Hello,

We rent out small camera drones for indoor racing, by the hour, to people who mostly hit things. We need a bare frame kit for a 3 inch quadcopter, 2,000 a year. We fit the motors, electronics, camera and battery ourselves.

The motors stand in a square, 150 mm apart across the diagonal, and swing 76.2 mm propellers. They are up to 19 mm across and 15 g, take M2 screws on 9 or 12 mm circles, and have a shaft end up to 4.5 mm across under the base. Each gives up to 5 N of thrust and 0.06 N m of torque. Two 27 mm square boards, with M2 holes at 20 x 20 mm, sit one above the other on 6 mm rubber grommets. The camera is 19 mm wide and high and weighs 10 g. Its M2 side screws are 9.5 mm ahead of its back and 6 mm behind the front of its body, and its lens is 14 mm across. It must tilt from level to 60 degrees up. We also fit a 1/4-36 SMA antenna socket, and a battery up to 31 mm wide on a 10 mm strap.

All that adds up to 210 g, for a craft of 250 g. The frame should weigh 40 g with its hardware and, with propellers off, fit our 145 mm square storage slots. A hard landing puts 30 N upward on one corner. When a corner breaks, our staff must change it between heats with hand tools, and the boards must stay in. The halls are dry.

We aim at 15 euros a kit, ex works, and whatever breaks most must be cheap as a spare. The maker is a small sheet-routing shop, with cutters down to 1 mm, no money for moulds and no time for gluing.

Regards

# The design

**What 250 g in the air asks of the frame**

Four motors at 5 N give 20 N, which accelerates 250 g at 80 m/s², about 8 g. The motor axes lie 75 mm from the centre and 106.1 mm from their neighbours, so the propellers pass 29.9 mm apart. The harsher case is the landing: 30 N at the outermost point of one corner.

Rings round the propellers would spare the motors, but they would span more than 106 + 76 = 182 mm, and the storage slot is 145 mm. Each arm therefore ends in a bumper 16 mm beyond the motor axis, 6.5 mm past a 19 mm motor. A longer one would also lengthen the lever of the knock.

**Four loose arms, not one cross**

A one-piece cross saves screws, but it needs a blank of 130 x 130 mm, or 169 cm², and one broken corner scraps it and brings the boards out. Four arms need about 81 x 15 mm each, some 49 cm² together. I take separate arms, clamped between a deck above and a clamp plate below. One shape serves all four corners, with two arms turned over, so there is one spare to stock.

**The landing, not the price, picks the sheet**

The arm is 6 mm wide and 3 mm thick. Its weakest section is at the ear screw, 30 mm from the centre, where a 2.2 mm hole leaves 3.8 mm. The section modulus is 3.8 x 3² / 6 = 5.7 mm³.

- Full thrust: 5 N x 45 mm / 5.7 = 39 MPa.
- Knock: 30 N x 61 mm / 5.7 = 320 MPa.

Carbon-epoxy twill, at 600 MPa, takes the first with ease and the second on this plain section; the hole's edge, where stress can nearly double, is still to be proved. It costs several times as much as phenolic laminate, on a kit that should sell for 15 euros and whose arms will be used up. But phenolic holds only 100 to 150 MPa: ample for flight, too little for the knock, which would put 180 MPa on an arm 4 mm thick. A 6 mm phenolic arm would bring that down to 80 MPa, but four of them weigh about 8 g more than the carbon ones, on a frame that is already heavy, and the plates that hold them would still see up to 288 MPa. So arms, deck and clamp plate are carbon, with its plies along the arms, and the other plates are phenolic. A 4 mm carbon arm, at 180 MPa, would outlast the plates; at 3 mm the arm, which is quick to change, should break first.

**A root that slides off its screw**

Two M2 screws hold each arm, 15.9 mm apart: one through the ear, one on the 20 x 20 mm board pattern. At full thrust the inner end bears 5 x 45 / 15.9 = 14 N and the ear 19 N.

A closed hole at the inner screw would mean pulling that screw, and the boards with it. The root is a fork instead. Each board screw runs in a nut pressed into the deck, so it can be slackened from below while the boards stay on.

Opposite arms balance through the plates. About 19 N x 15.9 mm = 300 N·mm crosses two strips, each 6 mm wide and 2 mm thick. Even if they bend separately, that is 300 / 8 mm³ = 38 MPa.

**25 mm between the decks**

The camera sets the height. As it tilts to 60 degrees, its lower rear corner swings on √(9.5² + 9.5²) = 13.4 mm and its upper front corner on √(6² + 9.5²) = 11.2 mm. Together that is 24.7 mm, so stock 25 mm standoffs fit, with the pivot 13.6 mm above the deck. Two upright plates, 19.2 mm apart, hold the camera. The lens rises between two prongs of the top plate.

The boards place the rear standoffs. A 27 mm board ends at 13.5 mm, and a 5 mm standoff centred at 16.5 mm clears it by 0.5 mm. That puts the standoff over the arm's edge, so its lower screw passes through clamp plate, arm and deck. A notched lug on the arm makes room for it. On the front arms the notch is empty, and the lug slides past the front standoff's screw head with 0.56 mm to spare.

**Tail and antenna**

Two rear plates stand 9.7 mm apart and carry a small plate, tilted 42 degrees, for the antenna socket. Its eye is 14 mm across round a 6.5 mm hole, which leaves 3.75 mm on each side.

**Battery and wires**

On top, the pack would load the slender top plate and have to come off before it. Underneath, it hangs straight from the clamp plate. Six countersunk screws keep that face flush, and the arm roots stop short of the centre to leave a tunnel of 12 x 3 mm for the strap. The price is that the pack meets the floor first, which can crush a lithium cell and start a fire. A firm foam pad under the whole pack, held by the same strap, must take the blow; its thickness and weight are to be found by dropping dummy packs.

Motor wires run along the arms under tape. Carbon conducts, and a chafed wire could short through the frame, so they and the battery lead, which passes the deck's edge, run in braided polyester sleeves. Each kit holds 0.4 m of it, about 1 g. The battery lead leaves between the rear plates, and the antenna lead between the top plate's rear horns.

**Flat plates that lock without glue**

All twelve plates are routed from flat sheet, so there are no moulds. Inside radii are at least 0.55 mm, for a 1 mm cutter, and slot corners and tab roots are relieved. The 3.8 mm tabs push into 3.75 mm slots in the deck and slip into 3.85 mm slots in the top plate. The uprights' shoulders stand 0.05 mm above the standoffs, so the top screws clamp them.

**Hardware, assembly, repair**

Bought parts are four knurled aluminium standoffs, four press nuts, four M2 locking nuts, sixteen M2 and M3 screws and the wires' sleeves, with the battery's pad to come.

1. Press the nuts into the deck and fit the front standoffs.
2. Hang the clamp plate on its four board screws, a turn slack.
3. Slide in the arms, fit the ear screws and nuts, and tighten.
4. Fit the rear standoffs, the camera plates and the assembled tail.
5. Lower the top plate and drive its four screws. All screws but the ear ones, whose nuts lock, take threadlocker: medium on steel, low-strength on the six aluminium ones, whose sockets strip more easily.

To change an arm, take off the battery, remove the ear screw, slacken the board screw and pull. The motor moves to the new arm on its three screws, with its wires left on. A rear arm also needs its standoff's lower screw out. Broken carbon has sharp splinters, so the staff need gloves for the job.

**Check against the brief**

- 150 mm diagonal, 76.2 mm propellers: met. The closest uprights, the camera plates' noses, stay 5 mm outside the propeller circles in plan.
- Motors: met. Three 2.1 mm slots cover both screw circles, and a 5 mm hole clears the shaft end. Torque puts 60 / 4.5 / 3 = 4.4 N on each screw.
- Boards: met, with 0.5 mm at the rear standoffs. The screws stand 16.5 mm above their nuts; two grommets and a locking nut need 14.2 mm.
- Camera, 0 to 60 degrees: met at nominal sizes only. Clearance is 0.16 mm above and below, and play at the side screws can take 0.1 mm of it. The tolerances of camera, plates and standoffs must fit in the rest, so it is to be tested with a real camera, and deck and top plate cut away at its corners if it rubs.
- Antenna socket: fits. The plate is weak: at 100 MPa it gives way to a fore-and-aft catch of about 8 N, 60 mm up. It must be thicker, unless the buyer can fit an antenna that bends first, which I ask.
- Battery and strap: fit met, with 3.4 mm from a 31 mm pack to the ear nuts on each side; protection from the floor missed until the drops have sized the pad.
- Thrust with 210 g aboard: met for strength, at 39 MPa in the arms and 38 MPa in the plates, against 600.
- 30 N landing: strength not shown. The arm sees 320 MPa against 600, but the edge of its screw hole can see nearly twice as much. Sample arms must hold 30 N before release, or arms and plates must be thicker. If deck and clamp plate bend separately, they see up to 30 x 76.9 / 8 = 288 MPa, also against 600; how far they work together is to be tested. In a harder knock the arm should go first, but sheets 0.1 mm off size can turn that into 300 in the arm against 319 in the plates, so some arms are to be broken on trial, and deck and clamp plate made thicker if they go first.
- 40 g: missed, at an estimated 41 g, to which the sleeves add 1 g and the battery's pad more. That misses the craft's 250 g too, with 252 g before the pad. Six M3 screws are aluminium, which saves 2.5 g; the two under the rear standoffs are steel, as their sockets must outlast many arm changes. I ask the buyer whether the remaining excess may stay.
- 145 mm slot: met, at 130 mm square.
- Arm change with boards in: met by layout, with hex keys and a 4 mm spanner, but not if the deck or clamp plate cracks too; the time, with fresh threadlocker on the board screw, is to be tested.
- Dry halls: met, with bare cut edges.
- Shop limits: met in the six phenolic plates, with a 1 mm cutter, no moulds and no glued plates, but not yet in the six carbon ones. Carbon wears cutters, and its dust conducts and harms the lungs, so the shop must first confirm that it can cut and extract it.
- 2,000 kits, or 24,000 plates, a year: machine time not costed; the shop must time a trial kit.
- 15 euros: not costed, and to be priced before release. One arm shape and stock hardware serve it; carbon doesn't, and it makes the spare arm dearer too, so I ask the buyer what kit and spare may cost.

The largest open risk in flight is stiffness. At 50 GPa an arm bends 0.2 mm at full thrust and rings near 195 Hz with a 15 g motor, a speed that the motors pass through. In 4 mm phenolic it would bend 0.6 mm and ring near 120 Hz, which they pass too. These sums hold the arm rigidly at the ear; deck and clamp plate also give, which lowers the pitch and must be worked in. The frame must not be released for sale until a flight test shows that the gyroscope copes. If it doesn't, thicker carbon is the remedy, in deck and clamp plate too so that the arm still goes first, at the cost of more weight and money.

The model below leaves out the sleeves, which are packed loose for the buyer's wires, and has no pad for the battery yet. I hold its release until the pad is in.

design.py (build123d, millimetres) builds the pieces and their assembly, and ends with product, the parts list, where each made piece names the folder of its shop programs. Its other words: bodies: what moves as one, the first standing still; joins: how the copies of a body hold; joints: a tree, each at 0 in the pose drawn; order: each copy with the way it comes from, and how far; carries: the load of its use; yearly: how many are made in a year; spec: the ratings, loads, sizes and flows of such a product; drives: what moves each axis; tools: tool points with their payload.

FILE: design.py

from math import cos, pi, radians, sin, sqrt, tan

from build123d import *


# Stock
CARBON = "3K twill T300 carbon-epoxy laminate, 0/90 plies, matt, 600 MPa and 50 GPa in bending"  # plies along the arms: deck and clamp plate are cut at 45 degrees to the sheet
LAMINATE = "phenolic laminate"
ARM_T = 3  # thin enough to break before the plates that hold it
PLATE_T = 2  # the phenolic plates of a kit come from one sheet, and all slots are cut to that sheet as measured

# Layout; the camera end is at -y
WHEELBASE = 150
MOTOR_R = WHEELBASE / 2
ARM_ANGLES = (45, 135, 225, 315)
EAR_SCREW_R = 30
BOARD_PITCH = 20  # 20 x 20 M2 flight-controller pattern; boards up to 27 long clear the rear standoffs
STACK_SCREW_R = BOARD_PITCH / sqrt(2)
FRONT_POST = (14.8, -26.7)
REAR_POST = (11.8, 16.5)
M2_CLEAR = 2.2
M3_CLEAR = 3.2

# Screws and nuts: thread, pitch, head diameter, head height, key
M2_BUTTON = (2, 0.4, 3.5, 1.3, 1.3)
M3_BUTTON = (3, 0.5, 5.7, 1.65, 2)  # ISO 7380
# ISO 10642, flush in the battery seat: thread, pitch, head diameter, key
M2_FLUSH = (2, 0.4, 4.48, 1.3)
M3_FLUSH = (3, 0.5, 6.72, 2)
EAR_SCREW_L = 10  # passes the nut's nylon ring with the plates at their thickest
STACK_SCREW_L = 25  # leaves 16.5 above its press nut for two boards on 6 mm grommets and a locking nut
POST_SCREW_L = 8
THROUGH_SCREW_L = 14  # through clamp plate, arm and deck into a rear standoff
NUT_D, NUT_AF, NUT_HEX_H, NUT_H = 2, 4, 1.6, 2.2  # ISO 10511 M2, locking against the motors' shake
NUT_COLLAR_D, NUT_CROWN_D = 3.8, 3.2
PRESS_NUT_D, PRESS_NUT_H = 5.5, 1.5  # M2 broaching nut for laminates, pattern KFS2
PRESS_NUT_HOLE = 3.75
PRESS_NUT_SHANK_D, PRESS_NUT_SHANK_L = 3.8, 1.5  # its splines, which cut in to 4.2 across, are drawn as a plain shank
PRESS_NUT_CHAMFER = 0.2

# Standoff, a stock part
POST_D = 5
POST_L = 25
POST_CHAMFER = 0.15  # small, to leave a wide seat on the laminate
POST_THREAD, POST_PITCH = 3, 0.5
POST_CORE = POST_THREAD - POST_PITCH  # drilled through
POST_THREAD_L = 8
POST_LEAD_IN = 0.15  # beyond the thread's major radius
KNURL_MARGIN = 1.5
KNURL_TEETH = 14
KNURL_HELIX = 30
KNURL_GROOVES = (0.09, 0.08)
KNURL_W = 0.3

# Levels; the frame stands on the tips of its ear screws
DECK_TOP = EAR_SCREW_L
DECK_Z = DECK_TOP - PLATE_T
ARM_Z = DECK_Z - ARM_T
CLAMP_Z = ARM_Z - PLATE_T
TOP_Z = DECK_TOP + POST_L

# Tabs and slots
TAB_L = 3.8
TAB_H = 1.9
TAB_LEAD_IN = 0.3
TAB_PLAY = 0.05  # across every slot, and along those of the top plate, which lifts off
TAB_GRIP = 0.05  # the slots of deck and rear plates are this much short: a push fit on their narrow end lands
UPRIGHT_NIP = 0.05  # the top screws clamp the uprights' shoulders before the top plate seats on the standoffs
UPRIGHT_H = POST_L + UPRIGHT_NIP
CUTTER_R = 0.55  # the least inside radius, just over a 1 mm cutter's; it blunts the top plate's two slits
RELIEF_SHIFT = 0.35  # of a corner relief's centre from both faces
CAMERA_GAP = 19.2  # the side screws of a 19 mm micro camera draw each plate in by 0.1
CAMERA_TAB = ((CAMERA_GAP + PLATE_T) / 2, -28.7)
REAR_GAP = 9.7
REAR_TAB = ((REAR_GAP + PLATE_T) / 2, 25.4)

# Outlines are lists of corners (x, y, radius).
# Arm: x runs from the frame's centre to the motor, +y is the side with two lobes
ARM_W = 6
CROTCH = ARM_W / sqrt(2)  # from the centre to where the edges of two arms meet
SHAFT_HOLE = 5
MOTOR_PCD = (9, 12)  # M2 patterns of 11xx and of 13xx and 14xx motors
MOTOR_SLOT_W = 2.1
MOTOR_SLOT_ANGLES = (135, 45, -45)
LOBE_R = 2.8
BUMPER = [(16, 2, 2.2), (9.4, 3.7, 12)]  # this and the next three from the motor axis
TWIN_LOBE = [(4.2, 7.7, LOBE_R), (0, 5.2, 5), (-4.5, 7.6, LOBE_R), (-10.7, ARM_W / 2, 14)]
SINGLE_LOBE = [(-16, -ARM_W / 2, 130), (4.7, -7.3, LOBE_R)]
BUMPER_WINDOW = [(8.9, 3.2, 0.9), (11.7, 1.7, 6), (14.5, 1.1, 1.1)]
STRAP_WAY = 12  # the roots leave a tunnel this wide between clamp plate and deck for a 10 mm battery strap
MITRE = STRAP_WAY / sqrt(2)  # where the tunnel's side crosses the arm's axis
ROOT_END = 10
# The root is a fork, so that a broken arm slides off its stack screw and the boards stay in
FORK_R = M2_CLEAR / 2
FORK = [(MITRE + ARM_W / 2, ARM_W / 2, 1), (MITRE + FORK_R, FORK_R, 0.4), (STACK_SCREW_R + FORK_R, FORK_R, 1.05),
        (STACK_SCREW_R + FORK_R, -FORK_R, 1.05), (ROOT_END, -FORK_R, 0.8), (ROOT_END, -ARM_W / 2, 0.8)]
# A notched lug backs the rear standoff's screw; in a front arm it is empty, and slides past the front standoff's screw head
LUG_REACH = 5
NOTCH_X, NOTCH_Y = (REAR_POST[1] + REAR_POST[0]) / sqrt(2), (REAR_POST[0] - REAR_POST[1]) / sqrt(2)
NOTCH_R = M3_CLEAR / 2
ROOT_LUG = [(14, -ARM_W / 2, 3), (16, -LUG_REACH, 2), (NOTCH_X - NOTCH_R, -LUG_REACH, 0.5), (NOTCH_X - NOTCH_R, NOTCH_Y + NOTCH_R, 1.55),
            (NOTCH_X + NOTCH_R, NOTCH_Y + NOTCH_R, 1.55), (NOTCH_X + NOTCH_R, -LUG_REACH, 0.5), (23.3, -LUG_REACH, 2), (25.3, -ARM_W / 2, 3)]

# Outline that deck and top plate share, right half
NOSE_Y = -34.8
PRONG_X = 13.5
POST_LUG_R = 2.9
LUG_Y = FRONT_POST[1] - POST_LUG_R
PRONG = [(7.7, -37.3, 0.35), (8.6, NOSE_Y, 0.7), (PRONG_X, NOSE_Y, 0.7), (PRONG_X, LUG_Y, 0.7)]
SHOULDER_X, SHOULDER_Y = 8.2, 28.5
SHOULDER = [(SHOULDER_X, 23.7, 2), (SHOULDER_X, SHOULDER_Y, 0.7)]
HORN = [(4.5, 36.1, 0.35), (1.9, 31.6, 3), (3, 23.3, 1.2), (0, 21, 3.4)]

# Top plate
TOP_NOSE = [(0, -19.5, 0.6), (3.3, -14.7, 0.9), (5.9, -18.8, 3)]
TOP_SIDE = [(20.2, LUG_Y, POST_LUG_R), (16.1, -23.4, 6), (12.6, -13, 35), (11.7, 1, 60), (13.8, 12.5, 8), (15.4, 18.3, 2.6), (12, 19.6, 3)]
TOP_HORN_ROOT = [(5.2, SHOULDER_Y, 1.4)]
TOP_OPENING = [(0, -14.2, 0.8), (3.6, -10.7, 0.9), (6.9, -13.4, 3), (13.8, -30, CUTTER_R), (8.7, -9.2, CUTTER_R),
               (7.7, -11, 0.6), (6, -11, 0.6), (2.4, -5.2, 2), (0.65, 9.4, 0.7)]
TOP_WINDOW = [(4.9, 19.1, 0.9), (1.8, 15.7, 1.5), (4.7, -5.1, 0.9), (8, -2.3, 1.5), (8.5, 6, 20), (10.1, 13.4, 1)]
GILLS = [[(-3.65, 21.8, 0.7), (-8.7, 15.9, 1), (-8.9, 11.7, CUTTER_R), (-3.65, 16.9, 0.8)],
         [(-3.65, 15.7, 0.7), (-8.8, 10.7, 0.8), (-8.8, 8, 0.7), (-3.65, 12.2, 0.8)],
         [(-3.65, 11.2, 0.7), (-7.7, 7.6, 0.8), (-7.7, 4.6, 0.6), (-3.65, 8, 0.8)]]
TIE_HOLE_Y = 19.1

# Deck and clamp plate
EAR_END_R = 3.9  # about the ear screw
EAR_CORNER_R = 1
EAR_SWEEP = 23  # the angle by which each half of an ear's end leans back from square to the arm
WAIST_R = 24
DECK_NOSE = [(0, -29.3, 0.5), (4.6, -21.9, 0.9)]
DECK_NOTCH_Y = -19.5  # between a front lug and its ear
DECK_LUG = [(18.9, LUG_Y, POST_LUG_R), (-DECK_NOTCH_Y - CROTCH, DECK_NOTCH_Y, 1)]
DECK_HIP_Y = 19.5
DECK_HIP = [(DECK_HIP_Y - CROTCH, DECK_HIP_Y, 2), (12, DECK_HIP_Y, 2)]
HEEL_X, HEEL_Y = REAR_GAP / 2 + PLATE_T, 33  # the rear plates stand on the deck to behind the tail's centre of mass
HEEL_SEAT = [(HEEL_X, SHOULDER_Y, CUTTER_R), (HEEL_X, HEEL_Y, 0.4), (4.8, HEEL_Y, CUTTER_R)]
CROSS_WINDOW_BASE = 9.3
CROSS_WINDOW_R = 0.75
NOSE_WINDOW = [(0, -21.9, 0.7), (2.7, -18.8, CUTTER_R)]
TONGUE_ROOT_Y, TONGUE_END_Y = 21.5, 24.5
TONGUE = [(TONGUE_ROOT_Y - CROTCH, TONGUE_ROOT_Y, 2), (12, TONGUE_ROOT_Y, 3), (8, TONGUE_END_Y, 2)]  # battery seat

# Camera plate, in the frame's y and the height above the deck
CAMERA_BACK_Y = -24
CAMERA_BACK = [(CAMERA_BACK_Y, 0, 0.5), (CAMERA_BACK_Y, UPRIGHT_H, 0.5)]
CAMERA_FRONT = [(-33, UPRIGHT_H, 0.5), (-34, 19, 6), (-42, 10.5, 3), (-34.3, 0, 0.5)]  # lens guard
PIVOT_SLOT = (-33, 13.6)  # M2 side screws of the camera, whose rear corner swings on 13.4 as it tilts to 60 degrees
PIVOT_TRAVEL = 3

# Rear plate and antenna plate, likewise
REAR_FRONT_Y = 22
REAR_FRONT = [(REAR_FRONT_Y, UPRIGHT_H, 0.4), (REAR_FRONT_Y, 0, 0.4)]
REAR_TOP = [(29.5, UPRIGHT_H, 0.4)]
ANTENNA_EDGE = (29.5, 21)  # upper front edge of the antenna plate
ANTENNA_TILT = 42
ANTENNA_SPAN = 23
TENON_W = 6  # in the rear plates; it takes the antenna's lever
TENON_WALL = 1.8  # of rear plate round the tenon
WING_W = 2.5
SMA_Y = 13.5  # clear of the rear plates, for a socket spanner
SMA_HOLE = 6.5  # 1/4-36 SMA bulkhead socket
EYE_D = 14
EYE_BLEND = 1


def flipped(corners, x=1, y=1):
    """The mirror image of a run of corners, in reverse order; corners on the mirror line are left out."""
    return [(x * a, y * b, r) for a, b, r in reversed(corners) if (a if x < 0 else b) != 0]


def symmetric(half):
    return half + flipped(half, x=-1)


def contour(corners):
    with BuildSketch() as sketch:
        with BuildLine():
            FilletPolyline([c[:2] for c in corners], radius=[c[2] for c in corners], close=True)
        make_face()
    return sketch.sketch


def pair(place):
    return [(-place[0], place[1]), place]


def on_arms(radius):
    return [(radius * cos(radians(a)), radius * sin(radians(a))) for a in ARM_ANGLES]


def tab_slot(length):
    """The slot, along y, for a plate's tab, with dog-bone reliefs for the tab's square corners."""
    width = PLATE_T + TAB_PLAY
    with BuildSketch() as sketch:
        Rectangle(width, length)
        with GridLocations(width - 2 * RELIEF_SHIFT, length - 2 * RELIEF_SHIFT, 2, 2):
            Circle(CUTTER_R)
    return sketch.sketch


def tab(width, height):
    """A tab that stands on y = 0, with lead-ins at its end."""
    with BuildSketch() as sketch:
        Rectangle(width, height, align=(Align.CENTER, Align.MIN))
        chamfer(sketch.vertices().group_by(Axis.Y)[-1], TAB_LEAD_IN)
    return sketch.sketch


def upright(corners, tab_y):
    """An upright plate's outline, with a relieved tab for the deck and one for the top plate."""
    with BuildSketch() as sketch:
        add(contour(corners))
        with Locations(Location((tab_y, UPRIGHT_H)), Location((tab_y, 0), 180)):
            add(tab(TAB_L, TAB_H))
        with Locations((tab_y, UPRIGHT_H / 2)):
            with GridLocations(TAB_L + 2 * RELIEF_SHIFT, UPRIGHT_H + 2 * RELIEF_SHIFT, 2, 2):
                Circle(CUTTER_R, mode=Mode.SUBTRACT)
    return sketch.sketch


def ear(angle):
    """The three corners of the ear over the arm at that angle, anticlockwise."""
    tip = EAR_SCREW_R + EAR_END_R / cos(radians(EAR_SWEEP))
    side = tip - ARM_W / 2 * tan(radians(EAR_SWEEP))
    corners = [(side, -ARM_W / 2, EAR_CORNER_R), (tip, 0, EAR_END_R), (side, ARM_W / 2, EAR_CORNER_R)]
    return [(*tuple(Vector(u, v).rotate(Axis.Z, angle))[:2], r) for u, v, r in corners]


def flank():
    """Two ears and the waist between them."""
    return ear(ARM_ANGLES[-1]) + [(CROTCH, 0, WAIST_R)] + ear(ARM_ANGLES[0])


def cross_windows():
    """Four three-cornered windows that leave a cross over the arm roots."""
    half = CROSS_WINDOW_BASE - CROTCH
    window = contour([(CROTCH, 0, CROSS_WINDOW_R), (CROSS_WINDOW_BASE, -half, CROSS_WINDOW_R), (CROSS_WINDOW_BASE, half, CROSS_WINDOW_R)])
    with BuildSketch() as sketch:
        with PolarLocations(0, 4):
            add(window)
    return sketch.sketch


def upright_slots(length):
    with BuildSketch() as sketch:
        with Locations(*pair(CAMERA_TAB), *pair(REAR_TAB)):
            add(tab_slot(length))
    return sketch.sketch


def make_arm():
    pad = [(MOTOR_R + x, y, r) for x, y, r in SINGLE_LOBE + flipped(BUMPER, y=-1) + BUMPER + TWIN_LOBE]
    with BuildPart() as arm:
        extrude(contour(FORK + ROOT_LUG + pad), ARM_T, dir=(0, 0, 1))
        with BuildSketch():
            with Locations((MOTOR_R, 0)):
                add(contour(BUMPER_WINDOW + flipped(BUMPER_WINDOW, y=-1)))
                for angle in MOTOR_SLOT_ANGLES:
                    with PolarLocations(sum(MOTOR_PCD) / 4, 1, angle):
                        SlotCenterToCenter((MOTOR_PCD[1] - MOTOR_PCD[0]) / 2, MOTOR_SLOT_W)
        extrude(amount=ARM_T, mode=Mode.SUBTRACT)
        with Locations((MOTOR_R, 0)):
            Hole(SHAFT_HOLE / 2)
        with Locations((EAR_SCREW_R, 0)):
            Hole(M2_CLEAR / 2)
    return arm.part


def make_deck():
    with BuildPart() as deck:
        extrude(contour(symmetric(DECK_NOSE + PRONG + DECK_LUG + flank() + DECK_HIP + SHOULDER + HEEL_SEAT + HORN)), PLATE_T, dir=(0, 0, 1))
        with BuildSketch():
            add(cross_windows())
            add(contour(symmetric(NOSE_WINDOW)))
            add(upright_slots(TAB_L - TAB_GRIP))
        extrude(amount=PLATE_T, mode=Mode.SUBTRACT)
        with Locations(*on_arms(EAR_SCREW_R)):
            Hole(M2_CLEAR / 2)
        with Locations(*on_arms(STACK_SCREW_R)):
            Hole(PRESS_NUT_HOLE / 2)
        with Locations(*pair(FRONT_POST), *pair(REAR_POST)):
            Hole(M3_CLEAR / 2)
    return deck.part


def make_clamp_plate():
    """Built with the battery seat upward."""
    with BuildPart() as plate:
        extrude(contour(symmetric(flipped(TONGUE, y=-1) + flank() + TONGUE)), PLATE_T, dir=(0, 0, 1))
        extrude(cross_windows(), PLATE_T, dir=(0, 0, 1), mode=Mode.SUBTRACT)
        with Locations(*on_arms(EAR_SCREW_R)):
            Hole(M2_CLEAR / 2)
        with Locations(Plane.XY.offset(PLATE_T)):
            with Locations(*on_arms(STACK_SCREW_R)):
                CounterSinkHole(M2_CLEAR / 2, M2_FLUSH[2] / 2, counter_sink_angle=90)
            with Locations(*pair(REAR_POST)):
                CounterSinkHole(M3_CLEAR / 2, M3_FLUSH[2] / 2, counter_sink_angle=90)
    return plate.part


def make_top_plate():
    with BuildPart() as plate:
        extrude(contour(symmetric(TOP_NOSE + PRONG + TOP_SIDE + SHOULDER + TOP_HORN_ROOT + HORN)), PLATE_T, dir=(0, 0, 1))
        with BuildSketch():
            for window in (symmetric(TOP_OPENING), TOP_WINDOW, *GILLS):
                add(contour(window))
            add(upright_slots(TAB_L + TAB_PLAY))
        extrude(amount=PLATE_T, mode=Mode.SUBTRACT)
        with Locations(*pair(FRONT_POST), *pair(REAR_POST)):
            Hole(M3_CLEAR / 2)
        with Locations((0, TIE_HOLE_Y)):
            Hole(M2_CLEAR / 2)
    return plate.part


def make_camera_plate():
    with BuildPart() as plate:
        extrude(upright(CAMERA_BACK + CAMERA_FRONT, CAMERA_TAB[1]), PLATE_T, dir=(0, 0, 1))
        with BuildSketch():
            with Locations(PIVOT_SLOT):
                SlotCenterToCenter(PIVOT_TRAVEL, M2_CLEAR)
        extrude(amount=PLATE_T, mode=Mode.SUBTRACT)
    return plate.part


def on_antenna_plate(along, above):
    """A place in the rear plate, measured from the antenna plate's upper front edge."""
    return Vector(ANTENNA_EDGE) + Vector(along, above).rotate(Axis.Z, -ANTENNA_TILT)


def make_rear_plate():
    crest, under = on_antenna_plate(TENON_W + TENON_WALL, TENON_WALL), on_antenna_plate(TENON_W + TENON_WALL, -PLATE_T - TENON_WALL)
    back = [(HEEL_Y, 0, 0.4), (under.X, under.Y, 3), (crest.X, crest.Y, TENON_WALL)]
    with BuildPart() as plate:
        extrude(upright(REAR_FRONT + back + REAR_TOP, REAR_TAB[1]), PLATE_T, dir=(0, 0, 1))
        with BuildSketch():
            with Locations(Location(on_antenna_plate(TENON_W / 2, -PLATE_T / 2), 90 - ANTENNA_TILT)):
                add(tab_slot(TENON_W - TAB_GRIP))
        extrude(amount=PLATE_T, mode=Mode.SUBTRACT)
    return plate.part


def make_antenna_plate():
    tenon_end = REAR_GAP / 2 + PLATE_T
    wing = [(ANTENNA_SPAN / 2, 0, TAB_LEAD_IN), (ANTENNA_SPAN / 2, WING_W, TAB_LEAD_IN), (tenon_end, WING_W, CUTTER_R), (tenon_end, TENON_W, TAB_LEAD_IN)]
    with BuildPart() as plate:
        with BuildSketch() as sketch:
            Rectangle(REAR_GAP, SMA_Y, align=(Align.CENTER, Align.MIN))
            with Locations((0, SMA_Y)):
                Circle(EYE_D / 2)
            fillet(sketch.vertices().filter_by_position(Axis.Y, TENON_W, SMA_Y, (False, False)), EYE_BLEND)
            add(contour(symmetric(wing)))
            with Locations(*pair((REAR_GAP / 2 + RELIEF_SHIFT, TENON_W + RELIEF_SHIFT))):
                Circle(CUTTER_R, mode=Mode.SUBTRACT)
        extrude(amount=PLATE_T)
        with Locations((0, SMA_Y)):
            Hole(SMA_HOLE / 2)
    return plate.part


def knurl_groove(depth, lefthand):
    """One vee groove of the diamond knurl."""
    lead = pi * POST_D / tan(radians(KNURL_HELIX))
    with BuildPart() as groove:
        with BuildLine():
            Helix(lead, POST_L - 2 * KNURL_MARGIN, POST_D / 2, center=(0, 0, KNURL_MARGIN), lefthand=lefthand)
        with BuildSketch(Plane.XY.offset(KNURL_MARGIN)):
            Polygon((POST_D / 2 - depth, 0), (POST_D / 2 + depth, -KNURL_W), (POST_D / 2 + depth, KNURL_W), align=None)
        sweep(is_frenet=True)
    return groove.part


def make_standoff():
    with BuildPart() as post:
        Cylinder(POST_D / 2, POST_L, align=(Align.CENTER, Align.CENTER, Align.MIN))
        chamfer(post.edges().filter_by(GeomType.CIRCLE), POST_CHAMFER)
        Hole(POST_CORE / 2)
        with Locations(Plane.XY.offset(POST_L), Plane.YX):
            CounterSinkHole(POST_THREAD / 2, POST_THREAD / 2 + POST_LEAD_IN, POST_THREAD_L, 90)
        for lefthand, depth in zip((False, True), KNURL_GROOVES):
            with PolarLocations(0, KNURL_TEETH, (90 + 180 * lefthand) / KNURL_TEETH):
                add(knurl_groove(depth, lefthand), mode=Mode.SUBTRACT)
    return post.part


def button_screw(size, length):
    thread, pitch, head_d, head_h, key = size
    rim, crown, tip = 0.15 * head_h, 0.68 * key, 0.6 * pitch
    with BuildPart() as screw:
        with BuildSketch(Plane.XZ):
            with BuildLine():
                Polyline((crown, head_h), (0, head_h), (0, -length), (thread / 2 - tip, -length), (thread / 2, tip - length), (thread / 2, 0), (head_d / 2, 0), (head_d / 2, rim))
                RadiusArc((head_d / 2, rim), (crown, head_h), -0.4 * head_d)
            make_face()
        revolve(axis=Axis.Z)
        with BuildSketch(Plane.XY.offset(head_h)):
            RegularPolygon(key / 2, 6, major_radius=False, rotation=30)
        extrude(amount=-0.65 * head_h, mode=Mode.SUBTRACT)
    return screw.part


def countersunk_screw(size, length):
    thread, pitch, head_d, key = size
    head_h, tip = (head_d - thread) / 2, 0.6 * pitch
    with BuildPart() as screw:
        with BuildSketch(Plane.XZ):
            Polygon((0, 0), (0, -length), (thread / 2 - tip, -length), (thread / 2, tip - length), (thread / 2, -head_h), (head_d / 2, 0), align=None)
        revolve(axis=Axis.Z)
        with BuildSketch():
            RegularPolygon(key / 2, 6, major_radius=False, rotation=30)
        extrude(amount=-0.65 * head_h, mode=Mode.SUBTRACT)
    return screw.part


def make_ear_screw():
    return button_screw(M2_BUTTON, EAR_SCREW_L)


def make_stack_screw():
    return countersunk_screw(M2_FLUSH, STACK_SCREW_L)


def make_post_screw():
    return button_screw(M3_BUTTON, POST_SCREW_L)


def make_through_screw():
    return countersunk_screw(M3_FLUSH, THROUGH_SCREW_L)


def make_ear_nut():
    corner = (NUT_AF / 2 + NUT_HEX_H / 2 / tan(radians(30)), NUT_HEX_H / 2)
    with BuildPart() as nut:
        with BuildSketch():
            RegularPolygon(NUT_AF / 2, 6, major_radius=False)
        extrude(amount=NUT_H)
        with BuildSketch(Plane.XZ):
            Polygon((NUT_D / 2, 0), (NUT_AF / 2, 0), corner, (NUT_AF / 2, NUT_HEX_H), (NUT_COLLAR_D / 2, NUT_HEX_H),
                    (NUT_CROWN_D / 2, NUT_H), (NUT_D / 2, NUT_H), align=None)
        revolve(axis=Axis.Z, mode=Mode.INTERSECT)
    return nut.part


def make_stack_nut():
    with BuildPart() as nut:
        Cylinder(PRESS_NUT_D / 2, PRESS_NUT_H, align=(Align.CENTER, Align.CENTER, Align.MIN))
        Cylinder(PRESS_NUT_SHANK_D / 2, PRESS_NUT_SHANK_L, align=(Align.CENTER, Align.CENTER, Align.MAX))
        rims = nut.edges().filter_by(GeomType.CIRCLE).sort_by(Axis.Z)
        chamfer([rims[0], rims[-1]], PRESS_NUT_CHAMFER)
        Hole(NUT_D / 2)
    return nut.part


def arm_place(angle):
    """The arms at 45 and 225 degrees are turned over, so that all twin lobes face the sides."""
    turned = angle % 180 == 45
    return Location((0, 0, ARM_Z + ARM_T * turned), (0, 0, angle)) * Rotation(180 * turned, 0, 0)


def upright_place(x):
    return Plane.YZ.offset(x - PLATE_T / 2).location * Location((0, DECK_TOP))


POSTS = pair(FRONT_POST) + pair(REAR_POST)
FROM_BELOW = (180, 0, 0)

if __name__ == "__main__":
    arm, camera_plate, rear_plate, standoff = make_arm(), make_camera_plate(), make_rear_plate(), make_standoff()
    ear_screw, stack_screw, post_screw, through_screw = make_ear_screw(), make_stack_screw(), make_post_screw(), make_through_screw()
    ear_nut, stack_nut = make_ear_nut(), make_stack_nut()
    antenna_place = Location((0, ANTENNA_EDGE[0], DECK_TOP + ANTENNA_EDGE[1]), (-ANTENNA_TILT, 0, 0)) * Location((0, 0, -PLATE_T))
    assembly = Compound(children=[
        Location((0, 0, ARM_Z), (0, 180, 0)) * make_clamp_plate(),  # Clamp plate-1
        *[arm_place(angle) * arm for angle in ARM_ANGLES],  # Arm
        Location((0, 0, DECK_Z)) * make_deck(),  # Deck-1
        *[Location((x, y, DECK_TOP)) * standoff for x, y in POSTS],  # Standoff
        *[upright_place(x) * camera_plate for x, _ in pair(CAMERA_TAB)],  # Camera plate
        *[upright_place(x) * rear_plate for x, _ in pair(REAR_TAB)],  # Rear plate
        antenna_place * make_antenna_plate(),  # Antenna plate-1
        Location((0, 0, TOP_Z)) * make_top_plate(),  # Top plate-1
        *[Location((x, y, DECK_TOP)) * ear_screw for x, y in on_arms(EAR_SCREW_R)],  # Ear screw
        *[Location((x, y, CLAMP_Z), FROM_BELOW) * ear_nut for x, y in on_arms(EAR_SCREW_R)],  # Ear nut
        *[Location((x, y, CLAMP_Z), FROM_BELOW) * stack_screw for x, y in on_arms(STACK_SCREW_R)],  # Stack screw
        *[Location((x, y, DECK_TOP)) * stack_nut for x, y in on_arms(STACK_SCREW_R)],  # Stack nut
        *[Location((x, y, TOP_Z + PLATE_T)) * post_screw for x, y in POSTS],  # Post screw
        *[Location((x, y, DECK_Z), FROM_BELOW) * post_screw for x, y in pair(FRONT_POST)],  # Post screw
        *[Location((x, y, CLAMP_Z), FROM_BELOW) * through_screw for x, y in pair(REAR_POST)],  # Through screw
    ])


def copies(name, *numbers):
    return [f"{name}-{n}" for n in numbers or (1, 2, 3, 4)]


def routed(folder, material=LAMINATE):
    return {"folder": folder, "material": material, "finish": "#3a3b42 matt plastic"}


def thread(male, size, start, end):
    return {"male": male, "d": size[0], "pitch": size[1], "from": [0, 0, start], "to": [0, 0, end]}


UP, DOWN = [0, 0, 1], [0, 0, -1]
PAYLOAD_KG = 0.21  # what a 250 g craft adds to its frame; an estimate
THRUST_N = 5  # a 1407 motor on four cells at full throttle; an estimate
KNOCK_N = 30  # on one bumper, in a hard landing; an estimate

product = {
    "name": "3 inch quadcopter frame",
    "yearly": 2000,
    "pieces": {
        "Clamp plate": routed("clamp_plate", CARBON),
        "Arm": routed("arm", CARBON),
        "Deck": routed("deck", CARBON),
        "Camera plate": routed("camera_plate"),
        "Rear plate": routed("rear_plate"),
        "Antenna plate": routed("antenna_plate"),
        "Top plate": routed("top_plate"),
        "Standoff": {"bought": f"knurled round standoff M3 x {POST_L}, {POST_D} across, tapped at both ends", "material": "aluminium 6061-T6",
                     "finish": "#26272c anodised", "grams": 0.9,
                     "threads": [thread(False, M3_BUTTON, 0, POST_THREAD_L), thread(False, M3_BUTTON, POST_L, POST_L - POST_THREAD_L)]},
        "Ear screw": {"bought": f"button head socket screw M2x{EAR_SCREW_L}, class 10.9", "material": "bolt steel 23MnB4",
                      "finish": "blackened steel", "grams": 0.3, "threads": [thread(True, M2_BUTTON, 0, -EAR_SCREW_L)]},
        "Ear nut": {"bought": "ISO10511 M2", "finish": "blackened steel"},
        "Stack screw": {"bought": f"ISO10642 M2x{STACK_SCREW_L}", "finish": "blackened steel"},
        "Post screw": {"bought": f"button head socket screw M3x{POST_SCREW_L}, aluminium", "material": "aluminium 7075-T6",
                       "finish": "#26272c anodised", "grams": 0.23, "threads": [thread(True, M3_BUTTON, 0, -POST_SCREW_L)]},
        "Through screw": {"bought": f"ISO10642 M3x{THROUGH_SCREW_L}", "finish": "blackened steel"},
        "Stack nut": {"bought": "broaching press nut KFS2-M2, splined shank", "material": "stainless steel 303", "finish": "stainless steel",
                      "grams": 0.33, "threads": [thread(False, M2_FLUSH, PRESS_NUT_H, -PRESS_NUT_SHANK_L)]},
    },
    "bodies": {"frame": ["Clamp plate-1"]},
    "joins": [*[[piece, "Deck-1", "press"] for piece in copies("Stack nut") + copies("Camera plate", 1, 2) + copies("Rear plate", 1, 2)],
              *[["Antenna plate-1", plate, "press"] for plate in copies("Rear plate", 1, 2)]],
    # The kit is rigid and has no electrics: motors, boards, camera, cables and battery are the buyer's.
    "joints": [],
    "drives": [],
    "order": [
        {"put": ["Deck-1"]},
        {"put": copies("Stack nut"), "from": UP, "travel": 5},
        {"put": copies("Standoff", 1, 2), "from": UP, "travel": 15},
        {"put": copies("Post screw", 5, 6), "from": DOWN, "travel": 12},
        # The clamp plate hangs on its stack screws, left a turn slack, and each arm slides in between the plates as a spare one does
        {"put": ["Clamp plate-1"], "from": DOWN, "travel": 10},
        {"put": copies("Stack screw"), "from": DOWN, "travel": 30},
        *[{"put": [arm], "from": [x, y, 0], "travel": 30} for arm, (x, y) in zip(copies("Arm"), on_arms(1))],
        {"put": copies("Ear screw"), "from": UP, "travel": 15},
        {"put": copies("Ear nut"), "from": DOWN, "travel": 5},
        {"put": copies("Standoff", 3, 4), "from": UP, "travel": 15},
        {"put": copies("Through screw", 1, 2), "from": DOWN, "travel": 20},
        {"put": copies("Camera plate", 1, 2), "from": UP, "travel": 30},
        {"group": "tail", "steps": [
            {"put": ["Antenna plate-1"]},
            {"put": ["Rear plate-1"], "from": [-1, 0, 0], "travel": 10},
            {"put": ["Rear plate-2"], "from": [1, 0, 0], "travel": 10}]},
        {"put": ["@tail"], "from": UP, "travel": 30},
        {"put": ["Top plate-1"], "from": UP, "travel": 10},
        {"put": copies("Post screw"), "from": UP, "travel": 12},
    ],
    # The frame has no tool: this is the seat of the boards, with all that the buyer adds
    "tools": [{"on": "Deck-1", "at": [0, 0, DECK_TOP], "payload_kg": PAYLOAD_KG}],
    "carries": [{"on": ["Deck-1"], "newtons": len(ARM_ANGLES) * THRUST_N}],  # the payload at full throttle, some 8 g
    "spec": {
        "grams": 40,
        "mates": [["Deck-1", f"holes {BOARD_PITCH}"], *[["Arm-1", f"PCD {d}"] for d in MOTOR_PCD]],
        "loads": [*[{"on": arm, "newtons": THRUST_N, "way": UP, "at": [x, y, DECK_Z]} for arm, (x, y) in zip(copies("Arm"), on_arms(MOTOR_R))],
                  {"on": "Arm-1", "newtons": KNOCK_N, "way": UP, "at": [*on_arms(MOTOR_R + BUMPER[0][0])[0], ARM_Z]}],
    },
}
